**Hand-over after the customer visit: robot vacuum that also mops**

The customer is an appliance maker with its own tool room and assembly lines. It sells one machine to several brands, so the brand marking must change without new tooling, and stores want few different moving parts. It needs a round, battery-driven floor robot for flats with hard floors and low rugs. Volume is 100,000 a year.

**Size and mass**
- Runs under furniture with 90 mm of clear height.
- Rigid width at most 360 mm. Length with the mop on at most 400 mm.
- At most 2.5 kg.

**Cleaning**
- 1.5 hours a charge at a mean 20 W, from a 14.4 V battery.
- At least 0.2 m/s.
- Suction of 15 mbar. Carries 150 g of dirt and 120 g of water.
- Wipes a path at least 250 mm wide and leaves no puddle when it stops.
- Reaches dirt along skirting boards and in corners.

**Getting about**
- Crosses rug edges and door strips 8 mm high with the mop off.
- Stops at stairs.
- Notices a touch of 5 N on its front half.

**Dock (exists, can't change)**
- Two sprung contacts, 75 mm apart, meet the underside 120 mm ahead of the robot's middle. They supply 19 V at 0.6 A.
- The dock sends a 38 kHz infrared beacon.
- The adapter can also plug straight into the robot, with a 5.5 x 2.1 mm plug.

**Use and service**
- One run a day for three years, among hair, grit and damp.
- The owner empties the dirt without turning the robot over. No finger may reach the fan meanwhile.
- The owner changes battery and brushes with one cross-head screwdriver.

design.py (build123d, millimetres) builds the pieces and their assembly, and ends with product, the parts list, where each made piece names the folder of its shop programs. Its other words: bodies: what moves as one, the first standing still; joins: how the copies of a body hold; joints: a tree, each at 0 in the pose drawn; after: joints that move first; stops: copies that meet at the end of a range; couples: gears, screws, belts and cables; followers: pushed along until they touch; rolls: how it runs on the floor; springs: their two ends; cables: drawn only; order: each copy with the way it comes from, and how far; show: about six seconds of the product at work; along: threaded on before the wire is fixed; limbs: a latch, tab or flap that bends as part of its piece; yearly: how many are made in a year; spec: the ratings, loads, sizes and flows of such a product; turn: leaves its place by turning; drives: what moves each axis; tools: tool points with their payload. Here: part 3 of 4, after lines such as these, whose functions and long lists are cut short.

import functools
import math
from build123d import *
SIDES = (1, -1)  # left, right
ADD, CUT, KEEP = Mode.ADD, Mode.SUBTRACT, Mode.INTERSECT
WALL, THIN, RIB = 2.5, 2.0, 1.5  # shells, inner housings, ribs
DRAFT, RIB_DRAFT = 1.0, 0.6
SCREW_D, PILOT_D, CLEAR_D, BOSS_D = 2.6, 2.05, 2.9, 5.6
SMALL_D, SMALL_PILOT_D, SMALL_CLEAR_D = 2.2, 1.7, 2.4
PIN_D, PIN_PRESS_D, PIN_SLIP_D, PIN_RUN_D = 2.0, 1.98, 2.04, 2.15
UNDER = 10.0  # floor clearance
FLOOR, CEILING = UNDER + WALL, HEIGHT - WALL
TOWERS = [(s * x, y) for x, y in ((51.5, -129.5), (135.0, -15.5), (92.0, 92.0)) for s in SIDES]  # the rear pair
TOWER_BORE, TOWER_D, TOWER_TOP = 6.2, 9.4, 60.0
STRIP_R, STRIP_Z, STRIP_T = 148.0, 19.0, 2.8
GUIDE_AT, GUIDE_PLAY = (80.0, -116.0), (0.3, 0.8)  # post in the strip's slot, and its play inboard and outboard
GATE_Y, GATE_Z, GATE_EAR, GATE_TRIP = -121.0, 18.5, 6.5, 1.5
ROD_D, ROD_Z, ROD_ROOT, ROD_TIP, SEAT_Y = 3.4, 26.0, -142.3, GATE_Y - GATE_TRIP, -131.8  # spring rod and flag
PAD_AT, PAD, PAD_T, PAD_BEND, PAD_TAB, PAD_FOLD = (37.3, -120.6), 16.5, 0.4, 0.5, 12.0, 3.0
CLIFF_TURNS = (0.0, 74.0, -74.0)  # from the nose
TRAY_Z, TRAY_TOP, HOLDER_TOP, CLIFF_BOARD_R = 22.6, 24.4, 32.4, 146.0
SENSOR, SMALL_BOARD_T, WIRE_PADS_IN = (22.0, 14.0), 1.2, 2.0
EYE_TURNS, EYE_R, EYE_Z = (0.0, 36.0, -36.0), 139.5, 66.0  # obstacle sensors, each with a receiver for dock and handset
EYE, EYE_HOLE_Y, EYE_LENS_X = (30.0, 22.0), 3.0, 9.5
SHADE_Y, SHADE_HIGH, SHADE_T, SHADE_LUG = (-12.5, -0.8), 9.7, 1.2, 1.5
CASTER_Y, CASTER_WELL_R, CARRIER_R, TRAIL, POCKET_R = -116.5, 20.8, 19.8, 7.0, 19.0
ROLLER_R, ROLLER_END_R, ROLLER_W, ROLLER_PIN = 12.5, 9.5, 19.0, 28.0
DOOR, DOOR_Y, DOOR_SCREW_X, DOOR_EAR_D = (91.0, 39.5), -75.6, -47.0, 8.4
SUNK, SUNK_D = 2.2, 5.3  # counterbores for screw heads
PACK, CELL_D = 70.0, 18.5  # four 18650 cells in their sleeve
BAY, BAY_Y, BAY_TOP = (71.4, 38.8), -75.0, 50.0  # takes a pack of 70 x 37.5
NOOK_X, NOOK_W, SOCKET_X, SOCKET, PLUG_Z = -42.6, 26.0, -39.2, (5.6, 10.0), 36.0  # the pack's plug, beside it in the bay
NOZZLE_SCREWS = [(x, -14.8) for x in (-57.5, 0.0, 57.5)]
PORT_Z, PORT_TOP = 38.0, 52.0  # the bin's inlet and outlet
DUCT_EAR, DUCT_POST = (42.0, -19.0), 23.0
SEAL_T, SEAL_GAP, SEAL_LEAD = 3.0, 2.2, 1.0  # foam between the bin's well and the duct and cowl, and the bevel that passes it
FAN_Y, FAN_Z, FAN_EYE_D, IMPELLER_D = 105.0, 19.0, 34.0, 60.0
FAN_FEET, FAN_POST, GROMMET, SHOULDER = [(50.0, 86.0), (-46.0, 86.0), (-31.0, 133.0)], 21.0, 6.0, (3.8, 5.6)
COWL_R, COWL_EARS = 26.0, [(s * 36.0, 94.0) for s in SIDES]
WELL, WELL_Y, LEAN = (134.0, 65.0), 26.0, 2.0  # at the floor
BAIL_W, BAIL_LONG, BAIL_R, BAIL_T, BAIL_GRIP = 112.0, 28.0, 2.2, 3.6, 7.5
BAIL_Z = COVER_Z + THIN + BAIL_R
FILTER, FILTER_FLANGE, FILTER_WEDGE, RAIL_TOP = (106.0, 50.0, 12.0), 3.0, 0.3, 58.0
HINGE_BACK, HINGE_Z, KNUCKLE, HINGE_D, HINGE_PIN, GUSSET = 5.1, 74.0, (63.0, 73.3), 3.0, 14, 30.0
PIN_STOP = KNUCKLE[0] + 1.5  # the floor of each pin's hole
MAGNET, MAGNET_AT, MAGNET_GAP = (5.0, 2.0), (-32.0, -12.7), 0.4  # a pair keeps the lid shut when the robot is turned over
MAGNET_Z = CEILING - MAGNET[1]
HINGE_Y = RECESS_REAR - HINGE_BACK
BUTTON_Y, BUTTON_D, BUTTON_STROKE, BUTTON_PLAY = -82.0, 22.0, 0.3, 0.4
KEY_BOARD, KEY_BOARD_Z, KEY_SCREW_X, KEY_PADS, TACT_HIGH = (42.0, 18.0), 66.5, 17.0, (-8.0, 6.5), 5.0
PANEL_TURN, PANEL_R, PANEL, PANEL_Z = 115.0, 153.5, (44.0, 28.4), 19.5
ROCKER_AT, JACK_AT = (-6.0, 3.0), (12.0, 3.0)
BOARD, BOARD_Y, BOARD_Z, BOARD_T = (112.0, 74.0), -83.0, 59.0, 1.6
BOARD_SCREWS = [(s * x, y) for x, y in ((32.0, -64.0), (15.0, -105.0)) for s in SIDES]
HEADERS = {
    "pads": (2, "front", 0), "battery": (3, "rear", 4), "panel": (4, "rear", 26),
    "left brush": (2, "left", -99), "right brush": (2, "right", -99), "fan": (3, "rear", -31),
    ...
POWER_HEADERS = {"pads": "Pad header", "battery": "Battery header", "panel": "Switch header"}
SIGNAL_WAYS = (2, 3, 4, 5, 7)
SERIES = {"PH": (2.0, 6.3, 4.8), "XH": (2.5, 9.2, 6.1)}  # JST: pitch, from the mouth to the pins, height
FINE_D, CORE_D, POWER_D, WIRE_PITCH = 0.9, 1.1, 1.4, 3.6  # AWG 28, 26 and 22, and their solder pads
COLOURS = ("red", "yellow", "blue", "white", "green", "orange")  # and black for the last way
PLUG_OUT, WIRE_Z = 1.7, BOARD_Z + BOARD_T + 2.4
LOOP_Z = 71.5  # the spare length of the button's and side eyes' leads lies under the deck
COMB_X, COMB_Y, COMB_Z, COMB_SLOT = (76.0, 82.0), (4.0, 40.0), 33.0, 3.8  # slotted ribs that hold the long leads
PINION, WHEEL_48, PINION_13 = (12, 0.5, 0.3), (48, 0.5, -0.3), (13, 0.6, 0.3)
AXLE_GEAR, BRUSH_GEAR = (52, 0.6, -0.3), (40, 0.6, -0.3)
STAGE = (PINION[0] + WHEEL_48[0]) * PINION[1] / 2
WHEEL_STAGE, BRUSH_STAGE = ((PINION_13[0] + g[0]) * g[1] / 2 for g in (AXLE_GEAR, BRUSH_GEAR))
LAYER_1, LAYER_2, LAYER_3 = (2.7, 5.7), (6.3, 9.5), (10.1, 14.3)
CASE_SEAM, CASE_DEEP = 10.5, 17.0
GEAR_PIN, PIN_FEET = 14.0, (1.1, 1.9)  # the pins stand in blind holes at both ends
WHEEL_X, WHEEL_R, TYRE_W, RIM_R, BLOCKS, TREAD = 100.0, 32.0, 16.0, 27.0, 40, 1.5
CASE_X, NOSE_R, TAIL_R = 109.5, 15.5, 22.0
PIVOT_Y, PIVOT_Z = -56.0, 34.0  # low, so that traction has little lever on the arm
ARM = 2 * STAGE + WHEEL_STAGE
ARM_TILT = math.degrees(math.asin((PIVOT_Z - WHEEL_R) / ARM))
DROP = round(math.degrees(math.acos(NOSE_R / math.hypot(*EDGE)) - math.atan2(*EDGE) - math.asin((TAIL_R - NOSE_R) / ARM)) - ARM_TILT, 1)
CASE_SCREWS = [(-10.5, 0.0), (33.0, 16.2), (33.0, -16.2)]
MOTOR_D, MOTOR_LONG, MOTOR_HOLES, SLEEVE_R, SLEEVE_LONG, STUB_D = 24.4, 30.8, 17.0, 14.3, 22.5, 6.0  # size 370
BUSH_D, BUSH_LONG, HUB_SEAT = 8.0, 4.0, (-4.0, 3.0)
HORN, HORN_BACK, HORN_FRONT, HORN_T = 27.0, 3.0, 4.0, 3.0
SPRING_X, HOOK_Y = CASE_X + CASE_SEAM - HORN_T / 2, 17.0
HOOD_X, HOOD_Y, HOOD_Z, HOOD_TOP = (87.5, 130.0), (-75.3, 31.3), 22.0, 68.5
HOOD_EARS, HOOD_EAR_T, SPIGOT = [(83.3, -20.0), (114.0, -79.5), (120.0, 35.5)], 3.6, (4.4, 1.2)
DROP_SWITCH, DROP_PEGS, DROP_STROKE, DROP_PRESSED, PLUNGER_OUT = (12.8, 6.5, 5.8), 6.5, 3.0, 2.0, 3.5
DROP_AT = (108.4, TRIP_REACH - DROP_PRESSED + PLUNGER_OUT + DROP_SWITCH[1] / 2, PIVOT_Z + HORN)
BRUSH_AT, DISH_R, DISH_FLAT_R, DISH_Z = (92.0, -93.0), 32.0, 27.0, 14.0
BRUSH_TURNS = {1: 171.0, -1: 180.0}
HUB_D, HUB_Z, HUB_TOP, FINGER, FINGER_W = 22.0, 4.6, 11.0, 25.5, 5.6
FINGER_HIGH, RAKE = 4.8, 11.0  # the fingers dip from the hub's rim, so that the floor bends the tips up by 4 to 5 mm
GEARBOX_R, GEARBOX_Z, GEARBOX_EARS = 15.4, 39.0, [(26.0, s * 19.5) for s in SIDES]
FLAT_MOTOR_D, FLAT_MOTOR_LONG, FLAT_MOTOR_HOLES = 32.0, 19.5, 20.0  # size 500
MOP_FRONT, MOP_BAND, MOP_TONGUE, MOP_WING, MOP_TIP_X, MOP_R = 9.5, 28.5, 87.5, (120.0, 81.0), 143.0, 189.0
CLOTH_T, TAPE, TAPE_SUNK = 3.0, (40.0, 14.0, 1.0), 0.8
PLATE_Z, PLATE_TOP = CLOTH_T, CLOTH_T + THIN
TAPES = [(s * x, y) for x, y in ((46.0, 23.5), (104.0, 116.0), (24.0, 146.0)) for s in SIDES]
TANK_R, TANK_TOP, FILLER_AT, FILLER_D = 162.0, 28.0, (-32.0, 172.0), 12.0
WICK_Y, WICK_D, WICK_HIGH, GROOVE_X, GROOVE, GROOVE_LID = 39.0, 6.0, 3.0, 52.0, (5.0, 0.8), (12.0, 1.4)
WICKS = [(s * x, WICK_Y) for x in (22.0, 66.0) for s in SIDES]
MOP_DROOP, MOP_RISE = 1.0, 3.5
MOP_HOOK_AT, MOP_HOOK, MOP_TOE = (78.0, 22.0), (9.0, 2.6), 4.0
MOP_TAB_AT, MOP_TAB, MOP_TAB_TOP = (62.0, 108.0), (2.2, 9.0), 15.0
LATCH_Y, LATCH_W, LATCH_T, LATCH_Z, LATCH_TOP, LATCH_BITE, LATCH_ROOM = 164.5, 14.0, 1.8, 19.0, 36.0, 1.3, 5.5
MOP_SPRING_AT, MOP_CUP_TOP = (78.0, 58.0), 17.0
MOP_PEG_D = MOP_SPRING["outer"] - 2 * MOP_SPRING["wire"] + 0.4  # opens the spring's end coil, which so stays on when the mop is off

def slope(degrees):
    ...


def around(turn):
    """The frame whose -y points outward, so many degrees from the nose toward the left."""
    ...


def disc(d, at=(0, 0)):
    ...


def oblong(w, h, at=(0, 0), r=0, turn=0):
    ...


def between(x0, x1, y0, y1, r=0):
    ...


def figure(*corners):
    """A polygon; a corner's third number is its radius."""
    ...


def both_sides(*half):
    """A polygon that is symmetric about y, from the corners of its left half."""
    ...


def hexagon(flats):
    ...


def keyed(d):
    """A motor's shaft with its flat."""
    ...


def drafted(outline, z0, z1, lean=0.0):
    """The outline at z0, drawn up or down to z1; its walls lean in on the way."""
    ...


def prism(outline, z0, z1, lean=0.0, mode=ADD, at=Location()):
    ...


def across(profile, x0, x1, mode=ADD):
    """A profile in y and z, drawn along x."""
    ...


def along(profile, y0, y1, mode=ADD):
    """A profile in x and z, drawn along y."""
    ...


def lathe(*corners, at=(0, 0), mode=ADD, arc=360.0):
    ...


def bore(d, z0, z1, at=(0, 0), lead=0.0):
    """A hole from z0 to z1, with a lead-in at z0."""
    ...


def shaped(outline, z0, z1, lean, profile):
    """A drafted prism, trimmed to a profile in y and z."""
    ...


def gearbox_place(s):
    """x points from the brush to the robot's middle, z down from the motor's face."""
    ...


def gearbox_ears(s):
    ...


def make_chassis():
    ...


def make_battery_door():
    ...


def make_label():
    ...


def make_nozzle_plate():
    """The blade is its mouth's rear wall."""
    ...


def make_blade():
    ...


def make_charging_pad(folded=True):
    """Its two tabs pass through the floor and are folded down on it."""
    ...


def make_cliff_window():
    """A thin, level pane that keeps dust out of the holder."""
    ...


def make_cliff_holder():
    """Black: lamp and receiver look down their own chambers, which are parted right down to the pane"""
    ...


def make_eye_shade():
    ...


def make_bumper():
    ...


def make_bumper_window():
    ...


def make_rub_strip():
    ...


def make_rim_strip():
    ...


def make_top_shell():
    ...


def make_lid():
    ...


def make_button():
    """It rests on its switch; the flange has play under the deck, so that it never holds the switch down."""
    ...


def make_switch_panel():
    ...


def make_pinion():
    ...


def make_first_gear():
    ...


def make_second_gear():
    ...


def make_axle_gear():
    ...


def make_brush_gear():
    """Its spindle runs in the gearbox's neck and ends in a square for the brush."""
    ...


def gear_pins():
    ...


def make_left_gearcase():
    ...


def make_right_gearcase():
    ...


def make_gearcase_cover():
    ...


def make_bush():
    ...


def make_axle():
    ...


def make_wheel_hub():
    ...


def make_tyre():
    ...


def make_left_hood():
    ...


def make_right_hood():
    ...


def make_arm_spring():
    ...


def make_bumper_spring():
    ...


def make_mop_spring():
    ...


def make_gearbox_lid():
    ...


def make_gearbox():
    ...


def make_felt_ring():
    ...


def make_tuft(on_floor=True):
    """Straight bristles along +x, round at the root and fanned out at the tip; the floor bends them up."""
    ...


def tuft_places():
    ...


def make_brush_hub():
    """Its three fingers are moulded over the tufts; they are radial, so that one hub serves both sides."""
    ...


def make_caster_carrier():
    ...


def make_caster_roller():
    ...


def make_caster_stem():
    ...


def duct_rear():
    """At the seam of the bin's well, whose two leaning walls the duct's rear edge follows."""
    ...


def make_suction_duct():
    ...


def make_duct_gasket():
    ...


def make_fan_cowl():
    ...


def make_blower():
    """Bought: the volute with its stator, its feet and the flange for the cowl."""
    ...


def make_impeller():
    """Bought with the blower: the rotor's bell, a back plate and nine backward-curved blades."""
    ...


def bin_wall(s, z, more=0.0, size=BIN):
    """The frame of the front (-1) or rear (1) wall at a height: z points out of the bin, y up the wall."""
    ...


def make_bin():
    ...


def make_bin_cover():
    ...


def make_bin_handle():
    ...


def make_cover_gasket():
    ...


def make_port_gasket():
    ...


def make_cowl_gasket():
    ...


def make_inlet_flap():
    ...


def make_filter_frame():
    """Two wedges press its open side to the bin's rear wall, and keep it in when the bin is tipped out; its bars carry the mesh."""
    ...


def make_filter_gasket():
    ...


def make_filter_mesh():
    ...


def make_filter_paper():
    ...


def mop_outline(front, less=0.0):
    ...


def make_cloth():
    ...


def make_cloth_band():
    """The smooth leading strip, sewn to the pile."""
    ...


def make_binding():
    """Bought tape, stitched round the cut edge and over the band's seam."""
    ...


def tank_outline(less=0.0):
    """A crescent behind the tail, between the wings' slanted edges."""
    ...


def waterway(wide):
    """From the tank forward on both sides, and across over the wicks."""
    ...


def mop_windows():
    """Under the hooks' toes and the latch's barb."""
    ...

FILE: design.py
def make_mop_plate():
    """Backs the whole cloth, is the floor of the tank and its grooves, and hangs in the chassis"""
    top, front = PLATE_TOP, MOP_FRONT + 1
    (x, y), (w, t), toe = MOP_HOOK_AT, MOP_HOOK, FLOOR + MOP_DROOP
    hook = figure((y - t / 2, top), (y + t / 2, top), (y + t / 2 - 0.2, toe + 2.4, 1), (y - t / 2 - MOP_TOE, toe + 2.4, 0.8), (y - t / 2 - MOP_TOE, toe + 0.8),
                  (y - t / 2 - MOP_TOE + 1.2, toe), (y - t / 2 - 0.08, toe))
    barb, bite = LATCH_Z + MOP_DROOP, LATCH_Y - 0.15 - LATCH_BITE
    latch = figure((LATCH_Y, top), (LATCH_Y + LATCH_T + 0.2, top), (LATCH_Y + LATCH_T - 0.1, LATCH_TOP, 0.4), (LATCH_Y + 0.6, LATCH_TOP, 0.4),
                   (LATCH_Y - 0.1, barb + 5.5), (bite, barb + 0.8), (bite, barb), (LATCH_Y - 0.14, barb))
    with BuildPart() as plate:
        prism(mop_outline(front, 0.2), PLATE_Z, top)
        across(figure((front, PLATE_Z), (front + 4, PLATE_Z), (front, PLATE_Z + 1.3)), -MOP_R, MOP_R, CUT)  # rides up on a sill
        prism(tank_outline(THIN + 0.15) - tank_outline(THIN + 1.4), top, top + 2)  # locates the tank for welding
        prism(waterway(GROOVE[0]), top - GROOVE[1], top + 2, mode=CUT)
        for at in WICKS:
            bore(WICK_D + 2.4, top, top - GROOVE[1], at)
            bore(WICK_D - 0.4, PLATE_Z, top, at)
        for at in TAPES:
            prism(oblong(TAPE[0] + 0.6, TAPE[1] + 0.6, at, 2.3), PLATE_Z, PLATE_Z + TAPE_SUNK, mode=CUT)
        add(mop_windows(), mode=CUT)
        add(shaped(oblong(LATCH_W, 12, (0, LATCH_Y)), top, LATCH_TOP, RIB_DRAFT, latch))
        for s in SIDES:
            add(shaped(oblong(w, 16, (s * x, y)), top, toe + 3, RIB_DRAFT, hook))
            tab = oblong(*MOP_TAB, (s * MOP_TAB_AT[0], MOP_TAB_AT[1]))
            add(shaped(tab, top, MOP_TAB_TOP, RIB_DRAFT, Pos(MOP_TAB_AT[1], 0) * both_sides((MOP_TAB[1], top), (MOP_TAB[1] / 2 - 1.5, MOP_TAB_TOP))))
            peg = MOP_PEG_D / 2  # the spring's end coil grips it
            lathe((0, top), (peg, top), (peg, top + 0.8), (peg - 0.7, top + 2.4), (0, top + 2.4), at=(s * MOP_SPRING_AT[0], MOP_SPRING_AT[1]))
            for rib_x, rib_front, rib_end in ((25, WICK_Y + 8, 128), (85, front + 4, 100)):  # these end its rise
                prism(between(s * rib_x - 0.7, s * rib_x + 0.7, rib_front, rib_end), top, UNDER - MOP_RISE)
    return plate.part


def tank_room():
    return drafted(tank_outline(THIN), PLATE_TOP, TANK_TOP - THIN, DRAFT)


def make_tank():
    """Its flat arms are welded over the plate's grooves."""
    with BuildPart() as tank:
        prism(tank_outline(), PLATE_TOP, TANK_TOP, DRAFT)
        prism(waterway(GROOVE_LID[0]), PLATE_TOP, PLATE_TOP + GROOVE_LID[1])
        add(tank_room(), mode=CUT)
        fillet([e for e in tank.faces().sort_by(Axis.Z)[-1].outer_wire().edges()], 0.8)
        bore(FILLER_D, TANK_TOP, TANK_TOP - THIN, FILLER_AT, 0.4)
    return tank.part


def make_tank_plug():
    """Its crown is a valve that lets air in at 5 mbar, more than the water's head: the tank gives only what the cloth draws, and stops once that is soaked."""
    r = FILLER_D / 2
    with BuildPart() as plug:
        lathe((0, 1.6), (r + 2.5, 1.6, 0.8), (r + 2.5, 0), (r + 0.25, 0), (r + 0.25, -THIN), (r + 0.7, -THIN - 0.6), (r - 0.6, -5), (r - 2, -5), (r - 1.8, 0), (0, 0))
        prism(oblong(9, 6, (r + 4.5, 0), 2), 0, 1.6)
        bore(6, 0, 0.8)  # the valve's slit is cut in this membrane after moulding
    return plug.part


# Boards

def make_main_board():
    with BuildPart() as board:
        prism(oblong(*BOARD, r=3), 0, BOARD_T)
        for x, y in BOARD_SCREWS:
            bore(CLEAR_D, 0, BOARD_T, (x, y - BOARD_Y))
    return board.part


def make_sensor_board():
    with BuildPart() as board:
        prism(oblong(*SENSOR), 0, SMALL_BOARD_T)
    return board.part


def make_eye_board():
    with BuildPart() as board:
        prism(oblong(*EYE), 0, SMALL_BOARD_T)
        bore(SMALL_CLEAR_D, 0, SMALL_BOARD_T, (0, EYE_HOLE_Y))
    return board.part


def make_button_board():
    with BuildPart() as board:
        prism(oblong(*KEY_BOARD, r=2), 0, SMALL_BOARD_T)
        for s in SIDES:
            bore(SMALL_CLEAR_D, 0, SMALL_BOARD_T, (s * KEY_SCREW_X, 0))
    return board.part


def header_place(name):
    """At its mouth on the main board's edge; -y points out."""
    _, edge, at = HEADERS[name]
    x, y = BOARD[0] / 2, BOARD[1] / 2
    x, y, turn = {"front": (at, BOARD_Y - y, 0), "left": (x, at, 90), "rear": (at, BOARD_Y + y, 180), "right": (-x, at, -90)}[edge]
    return Pos(x, y, BOARD_Z + BOARD_T) * Rot(Z=turn)


# Bought parts

def make_screw(d, long, head=None, machine=False, shoulder=None):
    """A pan head with a cross recess; a tapping screw has a point."""
    r, high = (head or round(1.9 * d, 1)) / 2, round(0.82 * d, 1)
    crown = min(r, 0.95 * d)
    flange = [(r, 0), (r, 0.6), (crown, 0.6)] if r > crown + 0.5 else [(r, 0)]
    tip = [(0.38 * d, -long), (d / 2, 0.12 * d - long)] if machine else [(0.1 * d, -long), (d / 2, 0.8 * d - long)]
    with BuildPart() as screw:
        lathe((0, -long), *tip, (d / 2, 0), *flange, (flange[-1][0], high, 0.42 * d), (0, high))
        if shoulder:
            prism(disc(shoulder[0]), 0, -shoulder[1])
        for turn in (0, 90):
            prism(oblong(0.95 * d, 0.22 * d, turn=turn), high, high - 0.45 * d, mode=CUT)
    return screw.part


def make_pin(long, d=PIN_D):
    r = d / 2
    with BuildPart() as pin:
        lathe((0, 0), (r - 0.2, 0), (r, 0.2), (r, long - 0.2), (r - 0.2, long), (0, long))
    return pin.part


def make_washer():
    with BuildPart() as washer:
        prism(disc(7) - disc(3.2), 0, 0.5)
    return washer.part


def motor_can(d, long, holes, thread):
    """A brushed motor's can and magnets, with its face on z = 0."""
    with BuildPart() as can:
        lathe((0, 1.6), (3.2, 1.6), (3.2, 0), (d / 2, 0, 0.8), (d / 2, -long), (0, -long))
        bore(d - 7, -4.5, 2.5 - long)
        bore(PIN_D + 0.04, 1.6, -long)
        for s in SIDES:
            bore(thread, 0, -3.5, (0, s * holes / 2))
    return can.part


def motor_rotor(d, long, tail):
    with BuildPart() as rotor:
        prism(disc(PIN_D), -long - tail, 2)
        prism(keyed(PIN_D), 2, LAYER_1[1] + 0.2)
        prism(disc(d - 8), -4.7, 5.5 - long)
        prism(disc(5), 5.5 - long, 2.7 - long)
    return rotor.part


def make_wheel_motor():
    with BuildPart() as motor:
        add(motor_can(MOTOR_D, MOTOR_LONG, MOTOR_HOLES, 3))
        prism(disc(MOTOR_D - 1) - disc(4), -MOTOR_LONG, -MOTOR_LONG - 1.6)  # Hall board and its header
        prism(between(7.6, 11, -5, 5), -MOTOR_LONG - 1.6, -MOTOR_LONG - 6.4)
    return motor.part


def make_wheel_rotor():
    with BuildPart() as rotor:
        add(motor_rotor(MOTOR_D, MOTOR_LONG, 5.5))
        prism(disc(13), -MOTOR_LONG - 2.8, -MOTOR_LONG - 5.3)  # the encoder's magnet
    return rotor.part


def make_brush_motor():
    with BuildPart() as motor:
        add(motor_can(FLAT_MOTOR_D, FLAT_MOTOR_LONG, FLAT_MOTOR_HOLES, 2.5))
        for s in SIDES:
            prism(oblong(2, 0.5, (-8, s * 1.2)), -FLAT_MOTOR_LONG, -FLAT_MOTOR_LONG - 3)
    return motor.part


def make_brush_rotor():
    return motor_rotor(FLAT_MOTOR_D, FLAT_MOTOR_LONG, -0.5)


def make_battery():
    with BuildPart() as pack:
        with BuildSketch(Plane.YZ):
            with GridLocations(CELL_D, CELL_D, 2, 2):
                Circle(CELL_D / 2)
            Rectangle(2 * CELL_D - 5, CELL_D)
            with Locations((0, 1.25)):  # the sleeve sinks in between the cells, except over the protection board
                Rectangle(CELL_D, 2 * CELL_D - 2.5)
        extrude(amount=PACK / 2, both=True)
    return pack.part


def make_battery_pad():
    with BuildPart() as pad:
        prism(oblong(24, 14, r=2), 0, -1.5)
    return pad.part


def make_battery_socket():
    """Its head lies on the bay's roof; the pack's keyed plug comes from below."""
    w, deep = SOCKET
    with BuildPart() as socket:
        prism(oblong(w + 1.4, deep + 2), 0, 4.5)
        prism(oblong(w, deep), 0, -9)
        across(both_sides((deep / 2 + 0.6, -THIN - 0.1), (deep / 2, -THIN - 3)), -1.5, 1.5)
        prism(oblong(w - 0.8, deep - 0.8), -9, PLUG_Z - BAY_TOP - THIN)
    return socket.part


def make_magnet():
    with BuildPart() as magnet:
        prism(disc(MAGNET[0]), 0, MAGNET[1])
    return magnet.part


def make_drop_switch():
    w, deep, high = DROP_SWITCH
    with BuildPart() as switch:
        prism(oblong(w, deep), -high / 2, high / 2)
        for x in (-5, 0, 5):
            prism(oblong(0.9, 3, (x, deep / 2 + 1.5)), -0.3, 0.3)
        for s in SIDES:
            bore(2, -high / 2, high / 2, (s * DROP_PEGS / 2, 1.6))
        prism(between(-0.85, 0.85, -deep, DROP_STROKE - 0.5), -1.5, 1.5, mode=CUT)
    return switch.part


def make_drop_plunger():
    with BuildPart() as plunger:
        prism(between(-0.8, 0.8, -DROP_SWITCH[1] / 2 - PLUNGER_OUT, -0.5), -1.45, 1.45)
    return plunger.part


def make_tact_switch():
    with BuildPart() as switch:
        prism(oblong(6, 6), 0, 3.5)
        bore(3.5, 3.5, 1.5)
    return switch.part


def make_tact_plunger():
    with BuildPart() as plunger:
        prism(disc(3.4), 1.5 + BUTTON_STROKE, TACT_HIGH)
    return plunger.part


def make_light_gate():
    with BuildPart() as gate:
        prism(oblong(13, 6.4), 0, 11)
        prism(oblong(5, 7), 3, 11, mode=CUT)
        prism(between(-3, 3, 0, GATE_EAR + 3, 1), 0, 1.6)
        bore(SMALL_CLEAR_D, 0, 1.6, (0, GATE_EAR))
    return gate.part


def make_header(ways, series="PH"):
    """A side-entry JST header with its keyed plug."""
    pitch, deep, high = SERIES[series]
    half = (ways + 0.95) * pitch / 2
    with BuildPart() as header:
        prism(between(-half, half, 0, deep + 1.3), 0, high)
        prism(between(-half + 0.4, half - 0.4, -PLUG_OUT, 0), 0.4, high - 0.3)
        prism(between(-1, 1, 0, 4.3), high, high - 0.5, mode=CUT)
    return header.part


def make_rocker():
    with BuildPart() as rocker:
        prism(oblong(19, 12.7), 0, -11)
        prism(oblong(21, 15), 0, 2)
        along(figure((-8.3, 2), (8.3, 2), (8.3, 5.1), (0, 3.1), (-8.3, 3.1)), -5, 5)
        for s in SIDES:
            prism(oblong(0.8, 4.8, (s * 3.5, 0)), -11, -17.1)
    return rocker.part


def make_jack():
    with BuildPart() as jack:
        lathe((0, -13), (3.25, -13), (3.25, -8), (4, -8), (4, 0), (5, 0), (5, 2), (2.85, 2), (2.85, -7), (1, -7), (1, 1), (0, 1))
    return jack.part


def make_jack_nut():
    with BuildPart() as nut:
        prism(hexagon(10) - disc(8), 0, 2)
    return nut.part


def make_grommet():
    with BuildPart() as grommet:
        lathe((SHOULDER[0] / 2, 0), (4, 0), (4, 2), (2.75, 2), (2.75, 4), (4, 4), (4, GROMMET), (SHOULDER[0] / 2, GROMMET))
    return grommet.part


def make_hook_tape():
    with BuildPart() as tape:
        prism(oblong(*TAPE[:2], r=2), 0, TAPE[2])
    return tape.part


def make_wick():
    with BuildPart() as wick:
        prism(disc(WICK_D), 0, WICK_HIGH)
    return wick.part


# Places

def arm_place(s):
    tilt = math.radians(ARM_TILT)
    return Location(Plane((s * CASE_X, PIVOT_Y, PIVOT_Z), (0, math.cos(tilt), -math.sin(tilt)), (s, 0, 0)))


def brush_place(s):
    return Pos(s * BRUSH_AT[0], BRUSH_AT[1]) * Rot(Z=BRUSH_TURNS[s])


def down(at, z):
    """A screw that is driven from above."""
    return Pos(*at, z)


def up(at, z):
    """A screw that is driven from below."""
    return Pos(*at, z) * Rot(X=180)


def sideways(s, x, y, z):
    """z points outward on that side."""
    return Pos(s * x, y, z) * Rot(Y=s * 90)


ARMS, GEARBOXES = [arm_place(s) for s in SIDES], [gearbox_place(s) for s in SIDES]
FLIP = Rot(X=180)
CASTER = Pos(0, CASTER_Y)
PANEL_PLACE = around(PANEL_TURN) * Pos(0, -PANEL_R, PANEL_Z + PANEL[1] / 2) * Rot(X=90)
CLIFF_BOARDS = [around(turn) * Location(Plane((0, -CLIFF_BOARD_R, TRAY_TOP + SENSOR[1] / 2), (-1, 0, 0), (0, 1, 0))) for turn in CLIFF_TURNS]
EYE_BOARDS = [around(turn) * Pos(0, -EYE_R, EYE_Z) * Rot(Y=180) for turn in EYE_TURNS]
KEY_PLACE = Pos(0, BUTTON_Y, KEY_BOARD_Z)
PORT_MIDDLE = (PORT_Z + PORT_TOP) / 2
FLAP_PLACE, FLAP_ROOT = bin_wall(-1, PORT_MIDDLE, -THIN), (PORT_TOP - PORT_Z) / 2 + 1
FILTER_PLACE = bin_wall(1, FLOOR + THIN + 0.1 + FILTER[1] / 2, -THIN - SEAL_GAP)


def headers(ways):
    return [name for name, header in HEADERS.items() if header[0] == ways and name not in POWER_HEADERS]


def series_of(header):
    return "XH" if header in POWER_HEADERS else "PH"


if __name__ == "__main__":
    screw_8, screw_10, screw_12 = (make_screw(SCREW_D, long) for long in (8, 10, 12))
    small_6, small_8, small_10 = (make_screw(SMALL_D, long) for long in (6.5, 8, 9.5))
    gear_pin = make_pin(GEAR_PIN)
    pinion, first_gear, second_gear, bush = make_pinion(), make_first_gear(), make_second_gear(), make_bush()
    tuft = make_tuft()

    def each(places, piece):
        return [place * piece for place in places]

    assembly = Compound(children=[
        make_chassis(),  # Chassis-1
        make_battery_door(),  # Battery door-1
        Pos(0, DOOR_Y + 0.6, UNDER) * make_label(),  # Label-1
        up((DOOR_SCREW_X, DOOR_Y), UNDER + SUNK) * screw_8,  # Door screw-1
        Pos(0, BAY_Y, UNDER + THIN + CELL_D) * make_battery(),  # Battery-1
        Pos(0, BAY_Y, BAY_TOP) * make_battery_pad(),  # Battery pad-1
        Pos(SOCKET_X, BAY_Y, BAY_TOP + THIN) * make_battery_socket(),  # Battery socket-1
        make_nozzle_plate(),  # Nozzle plate-1
        make_blade(),  # Blade-1
        *each([up(at, UNDER + SUNK) for at in NOZZLE_SCREWS], screw_8),  # Nozzle screw
        *each([Pos(s * PAD_AT[0], PAD_AT[1], UNDER) for s in SIDES], make_charging_pad()),  # Charging pad

        *each([around(turn) for turn in CLIFF_TURNS], make_cliff_window()),  # Cliff window
        *each([around(turn) for turn in CLIFF_TURNS], make_cliff_holder()),  # Cliff holder
        *each(CLIFF_BOARDS, make_sensor_board()),  # Sensor board
        *each(EYE_BOARDS, make_eye_board()),  # Eye board
        *each([place * Pos(Z=SMALL_BOARD_T) for place in EYE_BOARDS], make_eye_shade()),  # Eye shade
        *each([place * Pos(0, EYE_HOLE_Y, SMALL_BOARD_T + SHADE_LUG) for place in EYE_BOARDS], small_8),  # Eye screw

        CASTER * make_caster_carrier(),  # Caster carrier-1
        CASTER * make_caster_stem(),  # Caster stem-1
        CASTER * sideways(1, 0, TRAIL, ROLLER_R) * make_caster_roller(),  # Caster roller-1
        CASTER * sideways(1, -ROLLER_PIN / 2, TRAIL, ROLLER_R) * make_pin(ROLLER_PIN),  # Roller pin-1

        make_bumper(),  # Bumper-1
        make_bumper_window(),  # Bumper window-1
        make_rub_strip(),  # Rub strip-1
        make_rim_strip(),  # Rim strip-1
        *each([Pos(s * PAD_AT[0], ROD_ROOT, ROD_Z) * Rot(X=-90) for s in SIDES], make_bumper_spring()),  # Bumper spring
        *each([down((s * GUIDE_AT[0], GUIDE_AT[1]), STRIP_Z + STRIP_T + 0.3) for s in SIDES], make_screw(SCREW_D, 5.5, 8)),  # Guide screw
        *each([Pos(s * PAD_AT[0], GATE_Y, GATE_Z) for s in SIDES], make_light_gate()),  # Light gate
        *each([down((s * PAD_AT[0], GATE_Y + GATE_EAR), GATE_Z + 1.6) for s in SIDES], small_6),  # Gate screw

        ARMS[0] * make_left_gearcase(),  # Left gearcase-1
        ARMS[1] * make_right_gearcase(),  # Right gearcase-1
        *each(ARMS, make_gearcase_cover()),  # Gearcase cover
        *each([arm * Pos(*at, CASE_DEEP - 2) for arm in ARMS for at in CASE_SCREWS], small_10),  # Case screw
        *each(ARMS, make_wheel_motor()),  # Wheel motor
        *each(ARMS, make_wheel_rotor()),  # Wheel rotor
        *each([arm * Pos(0, s * MOTOR_HOLES / 2, THIN) for arm in ARMS for s in SIDES], make_screw(3, 5, 5.6, True)),  # Wheel motor screw
        *each(ARMS + [box * Pos(BRUSH_STAGE, 0) for box in GEARBOXES], pinion),  # Pinion
        *each([arm * Pos(STAGE, 0) for arm in ARMS] + [box * Pos(BRUSH_STAGE + STAGE, 0) for box in GEARBOXES], first_gear),  # First gear
        *each([arm * Pos(2 * STAGE, 0) for arm in ARMS] + [box * Pos(BRUSH_STAGE, 0) * Rot(Z=180) for box in GEARBOXES], second_gear),  # Second gear
        *each([arm * Pos(*at, z) for arm in ARMS for at, z in zip(gear_pins(), PIN_FEET)] + [box * Pos(BRUSH_STAGE + STAGE, 0, PIN_FEET[0]) for box in GEARBOXES], gear_pin),  # Gear pin
        *each([arm * Pos(ARM, 0) for arm in ARMS], make_axle_gear()),  # Axle gear
        *each([arm * Pos(ARM, 0) for arm in ARMS], make_axle()),  # Axle
        *each([arm * Pos(ARM, 0, z) for arm in ARMS for z in (1, CASE_DEEP - 1 - BUSH_LONG)], bush),  # Bush
        *each([arm * Pos(ARM, 0, WHEEL_X - CASE_X) for arm in ARMS], make_wheel_hub()),  # Wheel hub
        *each([arm * Pos(ARM, 0, WHEEL_X - CASE_X) for arm in ARMS], make_tyre()),  # Tyre
        make_left_hood(),  # Left hood-1
        make_right_hood(),  # Right hood-1
        *each([down((s * x, y), HOOD_Z + HOOD_EAR_T) for s in SIDES for x, y in HOOD_EARS], screw_8),  # Hood screw
        *each([Pos(s * SPRING_X, PIVOT_Y + HORN_BACK, PIVOT_Z + HORN) * Rot(X=-90) for s in SIDES], make_arm_spring()),  # Arm spring
        *each([Pos(s * DROP_AT[0], *DROP_AT[1:]) for s in SIDES], make_drop_switch()),  # Drop switch
        *each([Pos(s * DROP_AT[0], *DROP_AT[1:]) for s in SIDES], make_drop_plunger()),  # Drop plunger
        *each([up((s * (DROP_AT[0] + DROP_PEGS / 2), DROP_AT[1] + 1.6), DROP_AT[2] - DROP_SWITCH[2] / 2) for s in SIDES], make_screw(1.7, 10)),  # Drop screw

        *each(GEARBOXES, make_gearbox()),  # Gearbox
        *each(GEARBOXES, make_gearbox_lid()),  # Gearbox lid
        *each([down(at, GEARBOX_Z - CASE_SEAM + THIN) for s in SIDES for at in gearbox_ears(s)], screw_12),  # Gearbox screw
        *each([box * Pos(BRUSH_STAGE, 0) for box in GEARBOXES], make_brush_motor()),  # Brush motor
        *each([box * Pos(BRUSH_STAGE, 0) for box in GEARBOXES], make_brush_rotor()),  # Brush rotor
        *each([box * Pos(BRUSH_STAGE, s * FLAT_MOTOR_HOLES / 2, THIN) for box in GEARBOXES for s in SIDES], make_screw(2.5, 5, 5, True)),  # Brush motor screw
        *each([box * Pos(BRUSH_STAGE, 0, LAYER_2[0]) for box in GEARBOXES], gear_pin),  # Stub pin
        *each([gearbox_place(s) * Rot(Z=round((90 + 90 * s - BRUSH_TURNS[s]) / 9) * 9) for s in SIDES], make_brush_gear()),  # Brush gear
        *each([brush_place(s) * Pos(Z=HUB_TOP) for s in SIDES], make_felt_ring()),  # Felt ring
        *each([brush_place(s) for s in SIDES], make_brush_hub()),  # Brush hub
        *each([brush_place(s) * place for s in SIDES for place in tuft_places()], tuft),  # Tuft
        *each([brush_place(s) * Pos(Z=HUB_Z + 1.2) for s in SIDES], make_washer()),  # Brush washer
        *each([brush_place(s) * up((0, 0), HUB_Z + 1.2) for s in SIDES], screw_8),  # Brush screw

        make_suction_duct(),  # Suction duct-1
        Pos(0, duct_rear() - 0.3, UNDER + THIN + WALL) * Rot(X=RIB_DRAFT - 90) * Rot(Z=180) * make_duct_gasket(),  # Duct gasket-1
        *each([down((s * DUCT_EAR[0], DUCT_EAR[1]), DUCT_POST + THIN) for s in SIDES], screw_8),  # Duct screw
        make_blower(),  # Blower-1
        Pos(0, FAN_Y) * make_impeller(),  # Impeller-1
        *each([Pos(*at, FAN_POST) for at in FAN_FEET], make_grommet()),  # Grommet
        *each([down(at, FAN_POST + SHOULDER[1]) for at in FAN_FEET], make_screw(SCREW_D, 12, 8, shoulder=SHOULDER)),  # Blower screw
        make_fan_cowl(),  # Fan cowl-1
        bin_wall(1, PORT_MIDDLE, THIN + SEAL_GAP - SEAL_T, WELL) * make_cowl_gasket(),  # Cowl gasket-1
        *each([down(at, PORT_Z + THIN) for at in COWL_EARS], make_screw(2.5, 6, 5, True)),  # Cowl screw

        make_bin(),  # Bin-1
        make_bin_cover(),  # Bin cover-1
        make_cover_gasket(),  # Cover gasket-1
        Pos(0, WELL_Y, BAIL_Z) * make_bin_handle(),  # Bin handle-1
        *each([sideways(s, BAIL_W / 2 - 4.6, WELL_Y, BAIL_Z) for s in SIDES], make_pin(8)),  # Handle pin
        *each([bin_wall(s, PORT_MIDDLE) for s in SIDES], make_port_gasket()),  # Port gasket
        FLAP_PLACE * make_inlet_flap(),  # Inlet flap-1
        FILTER_PLACE * make_filter_frame(),  # Filter frame-1
        FILTER_PLACE * make_filter_gasket(),  # Filter gasket-1
        FILTER_PLACE * Pos(Z=RIB - FILTER[2]) * make_filter_mesh(),  # Filter mesh-1
        FILTER_PLACE * Pos(Z=RIB + 0.3 - FILTER[2]) * make_filter_paper(),  # Filter paper-1

        make_top_shell(),  # Top shell-1
        *each([up(at, TOWER_TOP - THIN) for at in TOWERS], screw_10),  # Shell screw
        make_lid(),  # Lid-1
        *each([sideways(s, PIN_STOP, HINGE_Y, HINGE_Z) for s in SIDES], make_pin(HINGE_PIN, HINGE_D)),  # Lid pin
        *each([Pos(*MAGNET_AT, z) for z in (MAGNET_Z, MAGNET_Z - MAGNET_GAP - MAGNET[1])], make_magnet()),  # Magnet
        Pos(0, BUTTON_Y) * make_button(),  # Button-1
        KEY_PLACE * make_button_board(),  # Button board-1
        KEY_PLACE * Pos(Z=SMALL_BOARD_T) * make_tact_switch(),  # Tact switch-1
        KEY_PLACE * Pos(Z=SMALL_BOARD_T) * make_tact_plunger(),  # Tact plunger-1
        *each([KEY_PLACE * up((s * KEY_SCREW_X, 0), 0) for s in SIDES], small_8),  # Button screw
        PANEL_PLACE * make_switch_panel(),  # Switch panel-1
        PANEL_PLACE * Pos(*ROCKER_AT) * make_rocker(),  # Main switch-1
        PANEL_PLACE * Pos(*JACK_AT) * make_jack(),  # Jack-1
        PANEL_PLACE * Pos(*JACK_AT, -THIN) * FLIP * make_jack_nut(),  # Jack nut-1
        Pos(0, BOARD_Y, BOARD_Z) * make_main_board(),  # Main board-1
        *each([down(at, BOARD_Z + BOARD_T) for at in BOARD_SCREWS], screw_8),  # Board screw
        *each(map(header_place, headers(2)), make_header(2)),  # Header 2
        *each(map(header_place, headers(3)), make_header(3)),  # Header 3
        *each(map(header_place, headers(4)), make_header(4)),  # Header 4
        *each(map(header_place, headers(5)), make_header(5)),  # Header 5
        *each(map(header_place, headers(7)), make_header(7)),  # Header 7
        header_place("pads") * make_header(2, "XH"),  # Pad header-1
        header_place("battery") * make_header(3, "XH"),  # Battery header-1
        header_place("panel") * make_header(4, "XH"),  # Switch header-1

        make_mop_plate(),  # Mop plate-1
        make_tank(),  # Tank-1
        Pos(*FILLER_AT, TANK_TOP) * make_tank_plug(),  # Tank plug-1
        *each([Pos(s * MOP_SPRING_AT[0], MOP_SPRING_AT[1], PLATE_TOP) for s in SIDES], make_mop_spring()),  # Mop spring
        *each([Pos(*at, PLATE_TOP - WICK_HIGH) for at in WICKS], make_wick()),  # Wick
        *each([Pos(*at, PLATE_Z + TAPE_SUNK - TAPE[2]) for at in TAPES], make_hook_tape()),  # Hook tape
        make_cloth(),  # Cloth-1
        make_cloth_band(),  # Cloth band-1
        make_binding(),  # Binding-1
    ])


# The product

GREY, BLACK, WHITE, ORANGE = "#4b4d54 plastic", "#161616 plastic", "#f4f4f2 plastic", "#d9892f plastic"
ABOVE, BELOW, LEFT, AHEAD = [0, 0, 1], [0, 0, -1], [1, 0, 0], [0, -1, 0]
WHEEL_RATIO, BRUSH_RATIO, STAGE_RATIO = AXLE_GEAR[0] / PINION_13[0], BRUSH_GEAR[0] / PINION_13[0], WHEEL_48[0] / PINION[0]
NAMED_SIDES = [(1, 1, "left"), (2, -1, "right")]  # copy number, sign, name


def copies(piece, *numbers):
    return [f"{piece}-{n}" for n in numbers]


def run(piece, count, set_number=1):
    """The copies of one set, where each set has so many."""
    return copies(piece, *range(count * (set_number - 1) + 1, count * set_number + 1))


def spot(place, *at):
    return [round(v, 3) for v in (place * Pos(*at)).position]


def made(name, material, finish, **more):
    return {name: {"folder": name.lower().replace(" ", "_"), "material": material, "finish": finish, **more}}


def bought(names, what, finish=None, **more):
    return {name: {"bought": what, **({"finish": finish} if finish else {}), **more} for name in names.split(", ")}


def tapped(d, pitch, holes, z0, z1):
    return [{"male": False, "d": d, "pitch": pitch, "from": [*at, z0], "to": [*at, z1]} for at in holes]


def flanged_screw(name, long, plain=0):
    return bought(name, f"washer-head {'shoulder ' * bool(plain)}tapping screw 2.6 x {long}", "zinc steel", material="steel",
                  threads=[{"male": True, "d": SCREW_D, "pitch": -1.17, "from": [0, 0, -plain], "to": [0, 0, -long]}])


def put(what, way=None, travel=None, **more):
    return {"put": [what] if isinstance(what, str) else what, **({"from": way, "travel": travel} if way else {}), **more}


def group(name, *steps):
    return {"group": name, "steps": list(steps)}


def hinge(name, on, at, axis, **more):
    return {"name": name, "type": "hinge", "on": on, "moves": name, "at": list(at), "axis": axis, **more}


def slide(name, on, at, axis, travel, back=0, **more):
    return {"name": name, "type": "slide", "on": on, "moves": name, "at": list(at), "axis": axis, "range": [-back, travel], **more}


def gear_train(drive, ratio, last_gear, n):
    """From a wheel or a brush back to its motor."""
    return [
        {"follows": f"{drive} second gear", "drive": drive, "ratio": -ratio, "between": [f"Second gear-{n}", last_gear]},
        {"follows": f"{drive} first gear", "drive": f"{drive} second gear", "ratio": -STAGE_RATIO, "between": [f"First gear-{n}", f"Second gear-{n}"]},
        {"follows": f"{drive} rotor", "drive": f"{drive} first gear", "ratio": -STAGE_RATIO, "between": [f"Pinion-{n}", f"First gear-{n}"]},
    ]


def core(points, d, colour, ends_on):
    """One wire through its corners, bent to a little over three diameters."""
    ways = [(b - a).normalized() for a, b in zip(points, points[1:])]
    through = [(points[0], ways[0])]
    for corner, before, after in zip(points[1:], ways, ways[1:]):
        back = 3.3 * d * slope(before.get_angle(after) / 2)
        through += [(corner - before * back, before), (corner + after * back, after)]
    listed = [["chassis", [round(v, 2) for v in at], [round(v, 3) for v in way]] for at, way in through + [(points[-1], ways[-1])]]
    listed[-1][0] = ends_on
    return {"d": d, "finish": f"{colour} plastic", "through": listed}


def lead(header, d, corners, ends, ends_on="chassis", first=0, crossed=False):
    """Wires from a plug on the main board, side by side through the corners, each to its terminal; a crossed pair changes sides at the last corner."""
    place, ways, pitch = header_place(header), HEADERS[header][0], SERIES[series_of(header)][0]
    plug = lambda x: Vector(*spot(place, x, -PLUG_OUT, 0)[:2], WIRE_Z)
    ends = [Vector(end) for end in ends]
    middle = [plug((first + (len(ends) - ways) / 2) * pitch), *map(Vector, corners), sum(ends, Vector()) / len(ends)]
    legs = [(b - a).normalized() for a, b in zip(middle, middle[1:])]
    side, mitres = place.x_axis.direction, []
    for before, after in zip(legs, legs[1:]):
        mitres.append(side - before * side.dot(before + after) / before.dot(before + after))
        side = mitres[-1] - after * mitres[-1].dot(after)
    if crossed:
        mitres[-1] = Vector(0, 0, 3)
    return [
        core([plug((first + k - (ways - 1) / 2) * pitch), *[at + mitre * (k - (len(ends) - 1) / 2) * (d + 0.05) for at, mitre in zip(middle[1:], mitres)], end], d, "black" if first + k == ways - 1 else COLOURS[first + k], ends_on)
        for k, end in enumerate(sorted(ends, key=side.dot, reverse=crossed))]


def wire_pads(board, x=0.0, y=SENSOR[1] / 2 - WIRE_PADS_IN, ways=4):
    return [spot(board, x + (k - (ways - 1) / 2) * WIRE_PITCH, y, SMALL_BOARD_T + FINE_D / 2) for k in range(ways)]


def eye_pads(n):
    return wire_pads(EYE_BOARDS[n], 0, EYE[1] / 2 - WIRE_PADS_IN, 5)


def combed(x):
    """Level through both combs."""
    return [(x, COMB_Y[0] - 9, COMB_Z), (x, COMB_Y[1] + 7, COMB_Z)]


def side_leads(n, s, side):
    z, over = WIRE_Z, HOOD_TOP + 3.8
    at = lambda name: HEADERS[f"{side} {name}"][2]
    encoder = [spot(arm_place(s), 9.3, y, -MOTOR_LONG - 6.4) for y in (-4, -2, 0, 2, 4)]
    tabs = [spot(gearbox_place(s), BRUSH_STAGE - 8, y * 1.2, -FLAT_MOTOR_LONG - 3) for y in SIDES]
    cliff, drop_y = spot(CLIFF_BOARDS[n], 0, 0, 3), DROP_AT[1] + 5.6
    gate_x, pad_x = s * PAD_AT[0], s * (PAD_AT[0] - PAD / 2 + 1)
    return [
        *lead(f"{side} wheel", CORE_D, [(at("wheel") + 2, -35, z), (at("wheel") + 2, -35, 44), (s * 58, *encoder[2][1:])], encoder, f"{side} arm"),
        *lead(f"{side} wheel", FINE_D, [(at("wheel") - 5, -38, z), (at("wheel") - 5, -38, over), (s * 60, drop_y - 9, over), (s * DROP_AT[0], drop_y - 9, over), (s * DROP_AT[0], drop_y, over)],
              [(s * DROP_AT[0] + x, drop_y, DROP_AT[2] + 0.3) for x in (-5, 5)], first=5),
        # The brush motors are alike and switched one way only: the right one's pair is crossed, so that both brushes sweep inward.
        *lead(f"{side} brush", CORE_D, [(s * 62, at("brush"), z), (s * 70, BRUSH_AT[1], 66)], tabs, crossed=s < 0),
        *lead(f"{side} cliff", FINE_D, [(s * 64, at("cliff"), z), (s * 78, -84, over - 1), (s * 118, -84, over - 1), (*cliff[:2], over - 4)], wire_pads(CLIFF_BOARDS[n])),
        *lead(f"{side} eye", FINE_D, [(s * 61.5, at("eye"), z), (s * 61.5, at("eye"), LOOP_Z), (s * 38, at("eye"), LOOP_Z),
                                      (s * 38, -98.5, LOOP_Z), (s * 66, -104, LOOP_Z), (s * 66, -104, 61)], eye_pads(n)),
        *lead(f"{side} gate", FINE_D, [(at("gate"), -129, z), (at("gate"), -129, 48), (gate_x, GATE_Y, 40)], [(gate_x + x, GATE_Y, GATE_Z + 11) for x in (-5.3, -3.7, 3.7, 5.3)]),
        *lead("pads", CORE_D, [(s * 1.25, -126.5, z), (s * 4, -126.5, 48), (s * 27, -116, 40), (pad_x - s, -116, 26)], [(pad_x, -116, FLOOR + PAD_T)], first=2 - n),
    ]


def middle_leads():
    z, nose = WIRE_Z, spot(CLIFF_BOARDS[0], 0, 0, 3)
    at = lambda name: HEADERS[name][2]
    head, low = BAY_TOP + THIN + 2.4, UNDER + THIN + 1
    panel = lambda part, x, deep: spot(PANEL_PLACE, part[0] + x, part[1], -deep)
    inner, outer = COMB_X
    return [
        *lead("battery", POWER_D, [(at("battery"), -34, z), (-12, -38, head), (SOCKET_X, -42, head)], [(SOCKET_X + x, BAY_Y + SOCKET[1] / 2 + 1, head) for x in (-1.6, 0, 1.6)]),
        # The pack's own lead lies under it, and is long enough to plug in while the pack is out.
        *[core([Vector(SOCKET_X, y, PLUG_Z), Vector(SOCKET_X, y, low), Vector(PACK / 2 - 4, y, low + 0.7)], POWER_D, colour, "chassis")
          for y, colour in ((BAY_Y - 2, "red"), (BAY_Y, "yellow"), (BAY_Y + 2, "black"))],
        *lead("panel", POWER_D, [(at("panel") + 2.5, -29, z), (outer, -29, z), (outer, -18, z), *combed(outer), panel(ROCKER_AT, 0, 34)], [panel(ROCKER_AT, x, 17.1) for x in (-3.5, 3.5)]),
        *lead("panel", CORE_D, [(at("panel") - 2.5, -25, z), (inner, -25, z), (inner, -16, z), *combed(inner), (inner + 4, 60, COMB_Z), panel(JACK_AT, 0, 28)], [panel(JACK_AT, x, 13) for x in (-1.8, 1.8)], first=2),
        *lead("fan", CORE_D, [(at("fan"), -27, z), (-inner, -27, z), (-inner, -17, z), *combed(-inner), (-inner, 72, COMB_Z), (-62, FAN_Y, 30)], [(-37.6, FAN_Y + y, 30) for y in (-1.4, 0, 1.4)]),
        *lead("button", FINE_D, [(at("button"), -36, z), (-22, -30, LOOP_Z), (-30, -30, LOOP_Z), (-30, -54, LOOP_Z), (-16, -54, LOOP_Z), (KEY_PADS[0], -66, LOOP_Z)], wire_pads(KEY_PLACE, *KEY_PADS)),
        *lead("nose cliff", FINE_D, [(at("nose cliff"), -128, z), (12, -132, 50), (*nose[:2], 46)], wire_pads(CLIFF_BOARDS[0])),
        *lead("middle eye", FINE_D, [(at("middle eye"), -131, z), (at("middle eye"), -131, 40), (0, -131, 40), (0, -131, 54)], eye_pads(0)),
    ]


def side_bodies(n, side):
    name = side.capitalize()
    return {
        f"{side} arm": [f"{name} gearcase-1", f"Gearcase cover-{n}", f"Wheel motor-{n}", *run("Case screw", 3, n), *run("Wheel motor screw", 2, n), *run("Gear pin", 2, n), *run("Bush", 2, n)],
        f"{side} wheel": [f"Axle-{n}", f"Axle gear-{n}", f"Wheel hub-{n}", f"Tyre-{n}"],
        f"{side} wheel second gear": [f"Second gear-{n}"],
        f"{side} wheel first gear": [f"First gear-{n}"],
        f"{side} wheel rotor": [f"Wheel rotor-{n}", f"Pinion-{n}"],
        f"{side} drop switch": [f"Drop plunger-{n}"],
        f"{side} brush": [f"Brush gear-{n}", f"Brush hub-{n}", f"Brush screw-{n}", f"Felt ring-{n}", *run("Tuft", 3, n), f"Brush washer-{n}"],
        f"{side} brush second gear": [f"Second gear-{n + 2}"],
        f"{side} brush first gear": [f"First gear-{n + 2}"],
        f"{side} brush rotor": [f"Brush rotor-{n}", f"Pinion-{n + 2}"],
    }


def side_joins(n, side):
    case, hub = f"{side.capitalize()} gearcase-1", f"Brush hub-{n}"
    return [
        # The bushes are also shut in between their seats' floors and the axle's collar.
        [f"Bush-{2 * n - 1}", case, "press"], [f"Bush-{2 * n}", f"Gearcase cover-{n}", "press"],
        [f"Pinion-{n}", f"Wheel rotor-{n}", "glue"], [f"Pinion-{n + 2}", f"Brush rotor-{n}", "glue"],
        [f"Wheel hub-{n}", f"Axle-{n}", "press"], [f"Tyre-{n}", f"Wheel hub-{n}", "press"],  # the tyre is stretched over a ridge and keys
        [f"Stub pin-{n}", f"Gearbox-{n}", "press"],
        *[[hub, tuft, "overmould"] for tuft in run("Tuft", 3, n)],
        [f"Charging pad-{n}", "Chassis-1", "stake"],
        [f"Lid pin-{n}", "Lid-1", "press"], [f"Handle pin-{n}", "Bin cover-1", "press"],
        [f"Port gasket-{n}", "Bin-1", "glue"],
    ]


def side_joints(n, s, side):
    arm, box = arm_place(s), gearbox_place(s)
    return [
        hinge(f"{side} arm", "chassis", spot(arm, 0, 0, 0), [-1, 0, 0], range=[0, DROP], lifted=True),
        hinge(f"{side} wheel", f"{side} arm", spot(arm, ARM, 0, 0), LEFT),
        hinge(f"{side} wheel second gear", f"{side} arm", spot(arm, 2 * STAGE, 0, LAYER_2[1]), LEFT),
        hinge(f"{side} wheel first gear", f"{side} arm", spot(arm, STAGE, 0, LAYER_1[1]), LEFT),
        hinge(f"{side} wheel rotor", f"{side} arm", spot(arm, 0, 0, 0), LEFT),
        slide(f"{side} drop switch", "chassis", (s * DROP_AT[0], *DROP_AT[1:]), [0, 1, 0], DROP_STROKE),
        hinge(f"{side} brush", "chassis", spot(box, 0, 0, CASE_DEEP), ABOVE),
        hinge(f"{side} brush second gear", "chassis", spot(box, BRUSH_STAGE, 0, LAYER_2[1]), ABOVE),
        hinge(f"{side} brush first gear", "chassis", spot(box, BRUSH_STAGE + STAGE, 0, LAYER_1[1]), ABOVE),
        hinge(f"{side} brush rotor", "chassis", spot(box, BRUSH_STAGE, 0, 0), ABOVE),
    ]


def side_groups(n, s, side):
    name, out, inward = side.capitalize(), [s, 0, 0], [-s, 0, 0]
    return [
        group(f"{side} cover", put(f"Gearcase cover-{n}"), put(f"Bush-{2 * n}", inward, 12)),
        group(f"{side} wheel", put(f"Wheel hub-{n}"), put(f"Tyre-{n}", inward, 22)),
        group(f"{side} arm", put(f"{name} gearcase-1"), put(f"Bush-{2 * n - 1}", out, 16), put(run("Gear pin", 2, n), out, 18),
              put([f"Wheel motor-{n}", f"Wheel rotor-{n}"], inward, 34), put(run("Wheel motor screw", 2, n), out, 20), put(f"Pinion-{n}", out, 18),
              put(f"First gear-{n}", out, 20), put(f"Second gear-{n}", out, 18), put(f"Axle-{n}", out, 34), put(f"Axle gear-{n}", out, 18),
              put(f"@{side} cover", out, 14), put(run("Case screw", 3, n), out, 16), put(f"@{side} wheel", inward, 48)),
        group(f"{side} hood", put(f"{name} hood-1"), put([f"Drop switch-{n}", f"Drop plunger-{n}"], BELOW, 48), put(f"Drop screw-{n}", BELOW, 48)),
        group(f"{side} brush motor", put(f"Gearbox lid-{n}"), put([f"Brush motor-{n}", f"Brush rotor-{n}"], ABOVE, 12),
              put(run("Brush motor screw", 2, n), BELOW, 20), put(f"Pinion-{n + 2}", BELOW, 16)),
        group(f"{side} brush drive", put(f"Gearbox-{n}"), put([f"Gear pin-{n + 4}", f"Stub pin-{n}"], ABOVE, 24), put(f"Brush gear-{n}", ABOVE, 34),
              put(f"Second gear-{n + 2}", ABOVE, 18), put(f"First gear-{n + 2}", ABOVE, 14), put(f"@{side} brush motor", ABOVE, 16)),
        group(f"{side} brush", put(f"Brush hub-{n}"), *[put(tuft, list((brush_place(s) * place * Rot(Y=RAKE)).x_axis.direction), 16) for tuft, place in zip(run("Tuft", 3, n), tuft_places())]),
    ]


ALL_HEADERS = [copy for ways in SIGNAL_WAYS for copy in run(f"Header {ways}", len(headers(ways)))] + [f"{piece}-1" for piece in POWER_HEADERS.values()]
LIFT = 90  # clear of all that stands on the chassis

product = {
    "name": "Robot vacuum and mop",
    "yearly": 100000,
    "pieces": {
        **made("Chassis", "ABS", GREY), **made("Battery door", "ABS", GREY), **made("Label", "PET", WHITE), **made("Nozzle plate", "ABS", GREY),
        **made("Blade", "rubber NBR", "black rubber"), **made("Charging pad", "brass C260", "nickel", set=True), **made("Cliff window", "PC", "#5c5f66 plastic"),
        **made("Cliff holder", "ABS", BLACK), **made("Eye shade", "ABS", BLACK), **made("Eye board", "FR4", "green"),
        **made("Caster carrier", "acetal (POM)", BLACK), **made("Caster roller", "PA6", BLACK), **made("Caster stem", "cold-heading steel C10C", "zinc steel"),
        **made("Bumper", "ABS", BLACK), **made("Bumper window", "PC", "#1d1218 plastic"), **made("Rub strip", "rubber EPDM", "black rubber"), **made("Rim strip", "ABS", GREY),
        **made("Bumper spring", "spring steel", "steel"), **made("Arm spring", "spring steel", "steel"), **made("Mop spring", "stainless steel 304", "steel"),
        **made("Left gearcase", "PA6-GF30", BLACK), **made("Right gearcase", "PA6-GF30", BLACK), **made("Gearcase cover", "PA6-GF30", BLACK),
        **made("Pinion", "alloy steel 42CrMo4", "steel"), **made("First gear", "acetal (POM)", WHITE), **made("Second gear", "PA6", "#e8e0c8 plastic"),
        **made("Axle gear", "acetal (POM)", WHITE), **made("Brush gear", "acetal (POM)", WHITE),
        **made("Axle", "cold-heading steel C10C", "nickel"), **made("Bush", "sintered bronze", "bronze"),
        **made("Wheel hub", "ABS", BLACK), **made("Tyre", "rubber NR", "black rubber"), **made("Left hood", "ABS", BLACK), **made("Right hood", "ABS", BLACK),
        **made("Gearbox", "PA6", BLACK), **made("Gearbox lid", "ABS", BLACK), **made("Felt ring", "felt", "grey felt"),
        **made("Brush hub", "PP", ORANGE),
        **made("Suction duct", "ABS", GREY), **made("Fan cowl", "ABS", BLACK),
        **made("Bin", "ABS", "clear"), **made("Bin cover", "ABS", "clear"), **made("Bin handle", "ABS", ORANGE), **made("Filter frame", "ABS", GREY),
        **made("Cover gasket", "foam", "black foam"), **made("Port gasket", "foam", "black foam"), **made("Battery pad", "foam", "black foam"),
        **made("Filter gasket", "foam", "black foam"), **made("Duct gasket", "foam", "black foam"), **made("Cowl gasket", "foam", "black foam"), **made("Inlet flap", "rubber EPDM", "black rubber"),
        **made("Top shell", "ABS", WHITE), **made("Lid", "ABS", WHITE), **made("Button", "PC", "#c9ccd1 plastic"), **made("Switch panel", "ABS", BLACK),
        **made("Main board", "FR4", "green"), **made("Sensor board", "FR4", "green"), **made("Button board", "FR4", "green"),
        **made("Mop plate", "ABS", GREY), **made("Tank", "ABS", GREY), **made("Tank plug", "silicone", "#3f7fb5 rubber"), **made("Wick", "felt", "white felt"),
        **made("Cloth", "fabric", "#86b1d4 fabric"), **made("Cloth band", "fabric", "#b7d6e8 fabric"),
        **bought("Door screw, Nozzle screw, Hood screw, Brush screw, Duct screw, Board screw", "TAPPING 2.6x8"),
        **bought("Shell screw", "TAPPING 2.6x10"), **bought("Gearbox screw", "TAPPING 2.6x12"),
        **bought("Gate screw", "TAPPING 2.2x6.5"), **bought("Eye screw, Button screw", "TAPPING 2.2x8"), **bought("Case screw", "TAPPING 2.2x9.5"),
        **flanged_screw("Guide screw", 5.5), **flanged_screw("Blower screw", 12, SHOULDER[1]),
        # The machine screws carry a locking patch, which is not drawn
        **bought("Wheel motor screw", "ISO7045 M3x5"), **bought("Brush motor screw", "ISO7045 M2.5x5"), **bought("Cowl screw", "ISO7045 M2.5x6"),
        **bought("Handle pin", "knurled steel pin 2 x 8", "nickel", material="steel"), **bought("Lid pin", "knurled steel pin 3 x 14", "nickel", material="steel"),
        **bought("Stub pin", "knurled steel pin 2 x 14, plain at its free end", "nickel", material="steel"),
        **bought("Drop screw", "TAPPING 1.7x10"), **bought("Gear pin", "ISO2338 2x14"), **bought("Roller pin", "ISO2338 2x28"), **bought("Brush washer", "NYLON M3", WHITE),
        **bought("Wheel motor", "brushed DC motor 370, 12 V 2 W, with Hall encoder", "steel", grams=36, threads=tapped(3, 0.5, [(0, s * MOTOR_HOLES / 2) for s in SIDES], 0, -3.5)),
        **bought("Wheel rotor", "brushed DC motor 370, 12 V 2 W, with Hall encoder", "copper", grams=19),
        **bought("Brush motor", "brushed DC motor 500, 12 V 1.2 W", "#d8b23a paint", grams=30, threads=tapped(2.5, 0.45, [(0, s * FLAT_MOTOR_HOLES / 2) for s in SIDES], 0, -3.5)),
        **bought("Brush rotor", "brushed DC motor 500, 12 V 1.2 W", "copper", grams=15),
        **bought("Blower", "brushless fan motor 14.4 V 12 W with volute, impeller and driver", BLACK, grams=90, threads=tapped(2.5, 0.45, COWL_EARS, PORT_Z, PORT_Z - 6)),
        **bought("Impeller", "brushless fan motor 14.4 V 12 W with volute, impeller and driver", WHITE, grams=40),
        **bought("Battery", "lithium-ion battery pack, 4 x 18650, 14.4 V 3400 mAh, with protection board and thermistor", "#2f6fc0 plastic", grams=200),
        **bought("Drop switch", "long-stroke detector switch 30 V 0.1 A, 3 mm travel", BLACK, grams=0.5), **bought("Drop plunger", "long-stroke detector switch 30 V 0.1 A, 3 mm travel", "red plastic", grams=0.1),
        **bought("Tact switch", "tactile switch 6 x 6 x 5, 12 V 50 mA", BLACK, grams=0.2), **bought("Tact plunger", "tactile switch 6 x 6 x 5, 12 V 50 mA", BLACK, grams=0.1),
        **bought("Light gate", "slotted photo-interrupter 3.3 V, 5 mm gap", BLACK, grams=1),
        **bought("Main switch", "SWITCH rocker", BLACK), **bought("Jack", "JACK 5.5x2.1"),
        **bought("Jack nut", "panel nut M8 x 1, 10 across flats", "nickel", material="brass", threads=tapped(8, 1, [(0, 0)], 0, 2)),
        # Each header is drawn in one piece with its plug, which pulls out
        **{k: v for ways in SIGNAL_WAYS for k, v in bought(f"Header {ways}", f"JST PH connector, {ways}-way header with keyed plug, 2 A", WHITE, grams=round(0.1 * ways, 1)).items()},
        **{k: v for name, piece in POWER_HEADERS.items() for ways in [HEADERS[name][0]]
           for k, v in bought(piece, f"JST XH connector, {ways}-way header with keyed plug, 3 A", WHITE, grams=round(0.2 * ways, 1)).items()},
        **bought("Battery socket", "snap-in panel socket, 3 ways at 2.5 pitch, with keyed plug, 3 A", BLACK, grams=1.2), **bought("Magnet", "MAGNET 5x2"),
        **bought("Grommet", "rubber grommet 8 x 6 for a 5.5 hole", "black rubber", material="rubber"),
        **bought("Tuft", "tuft of nylon bristles, 0.2 x 60", "#2a2a2c plastic", material="PA6", grams=0.4),
        **bought("Filter mesh", "nylon prefilter mesh", WHITE, material="fabric", grams=0.5), **bought("Filter paper", "pleated HEPA filter paper", WHITE, material="card", grams=4),
        **bought("Hook tape", "self-adhesive hook-and-loop tape", "white fabric", material="fabric", grams=0.3),
        **bought("Binding", "polyester binding tape", "#8fbcdf fabric", material="fabric", grams=2),
    },
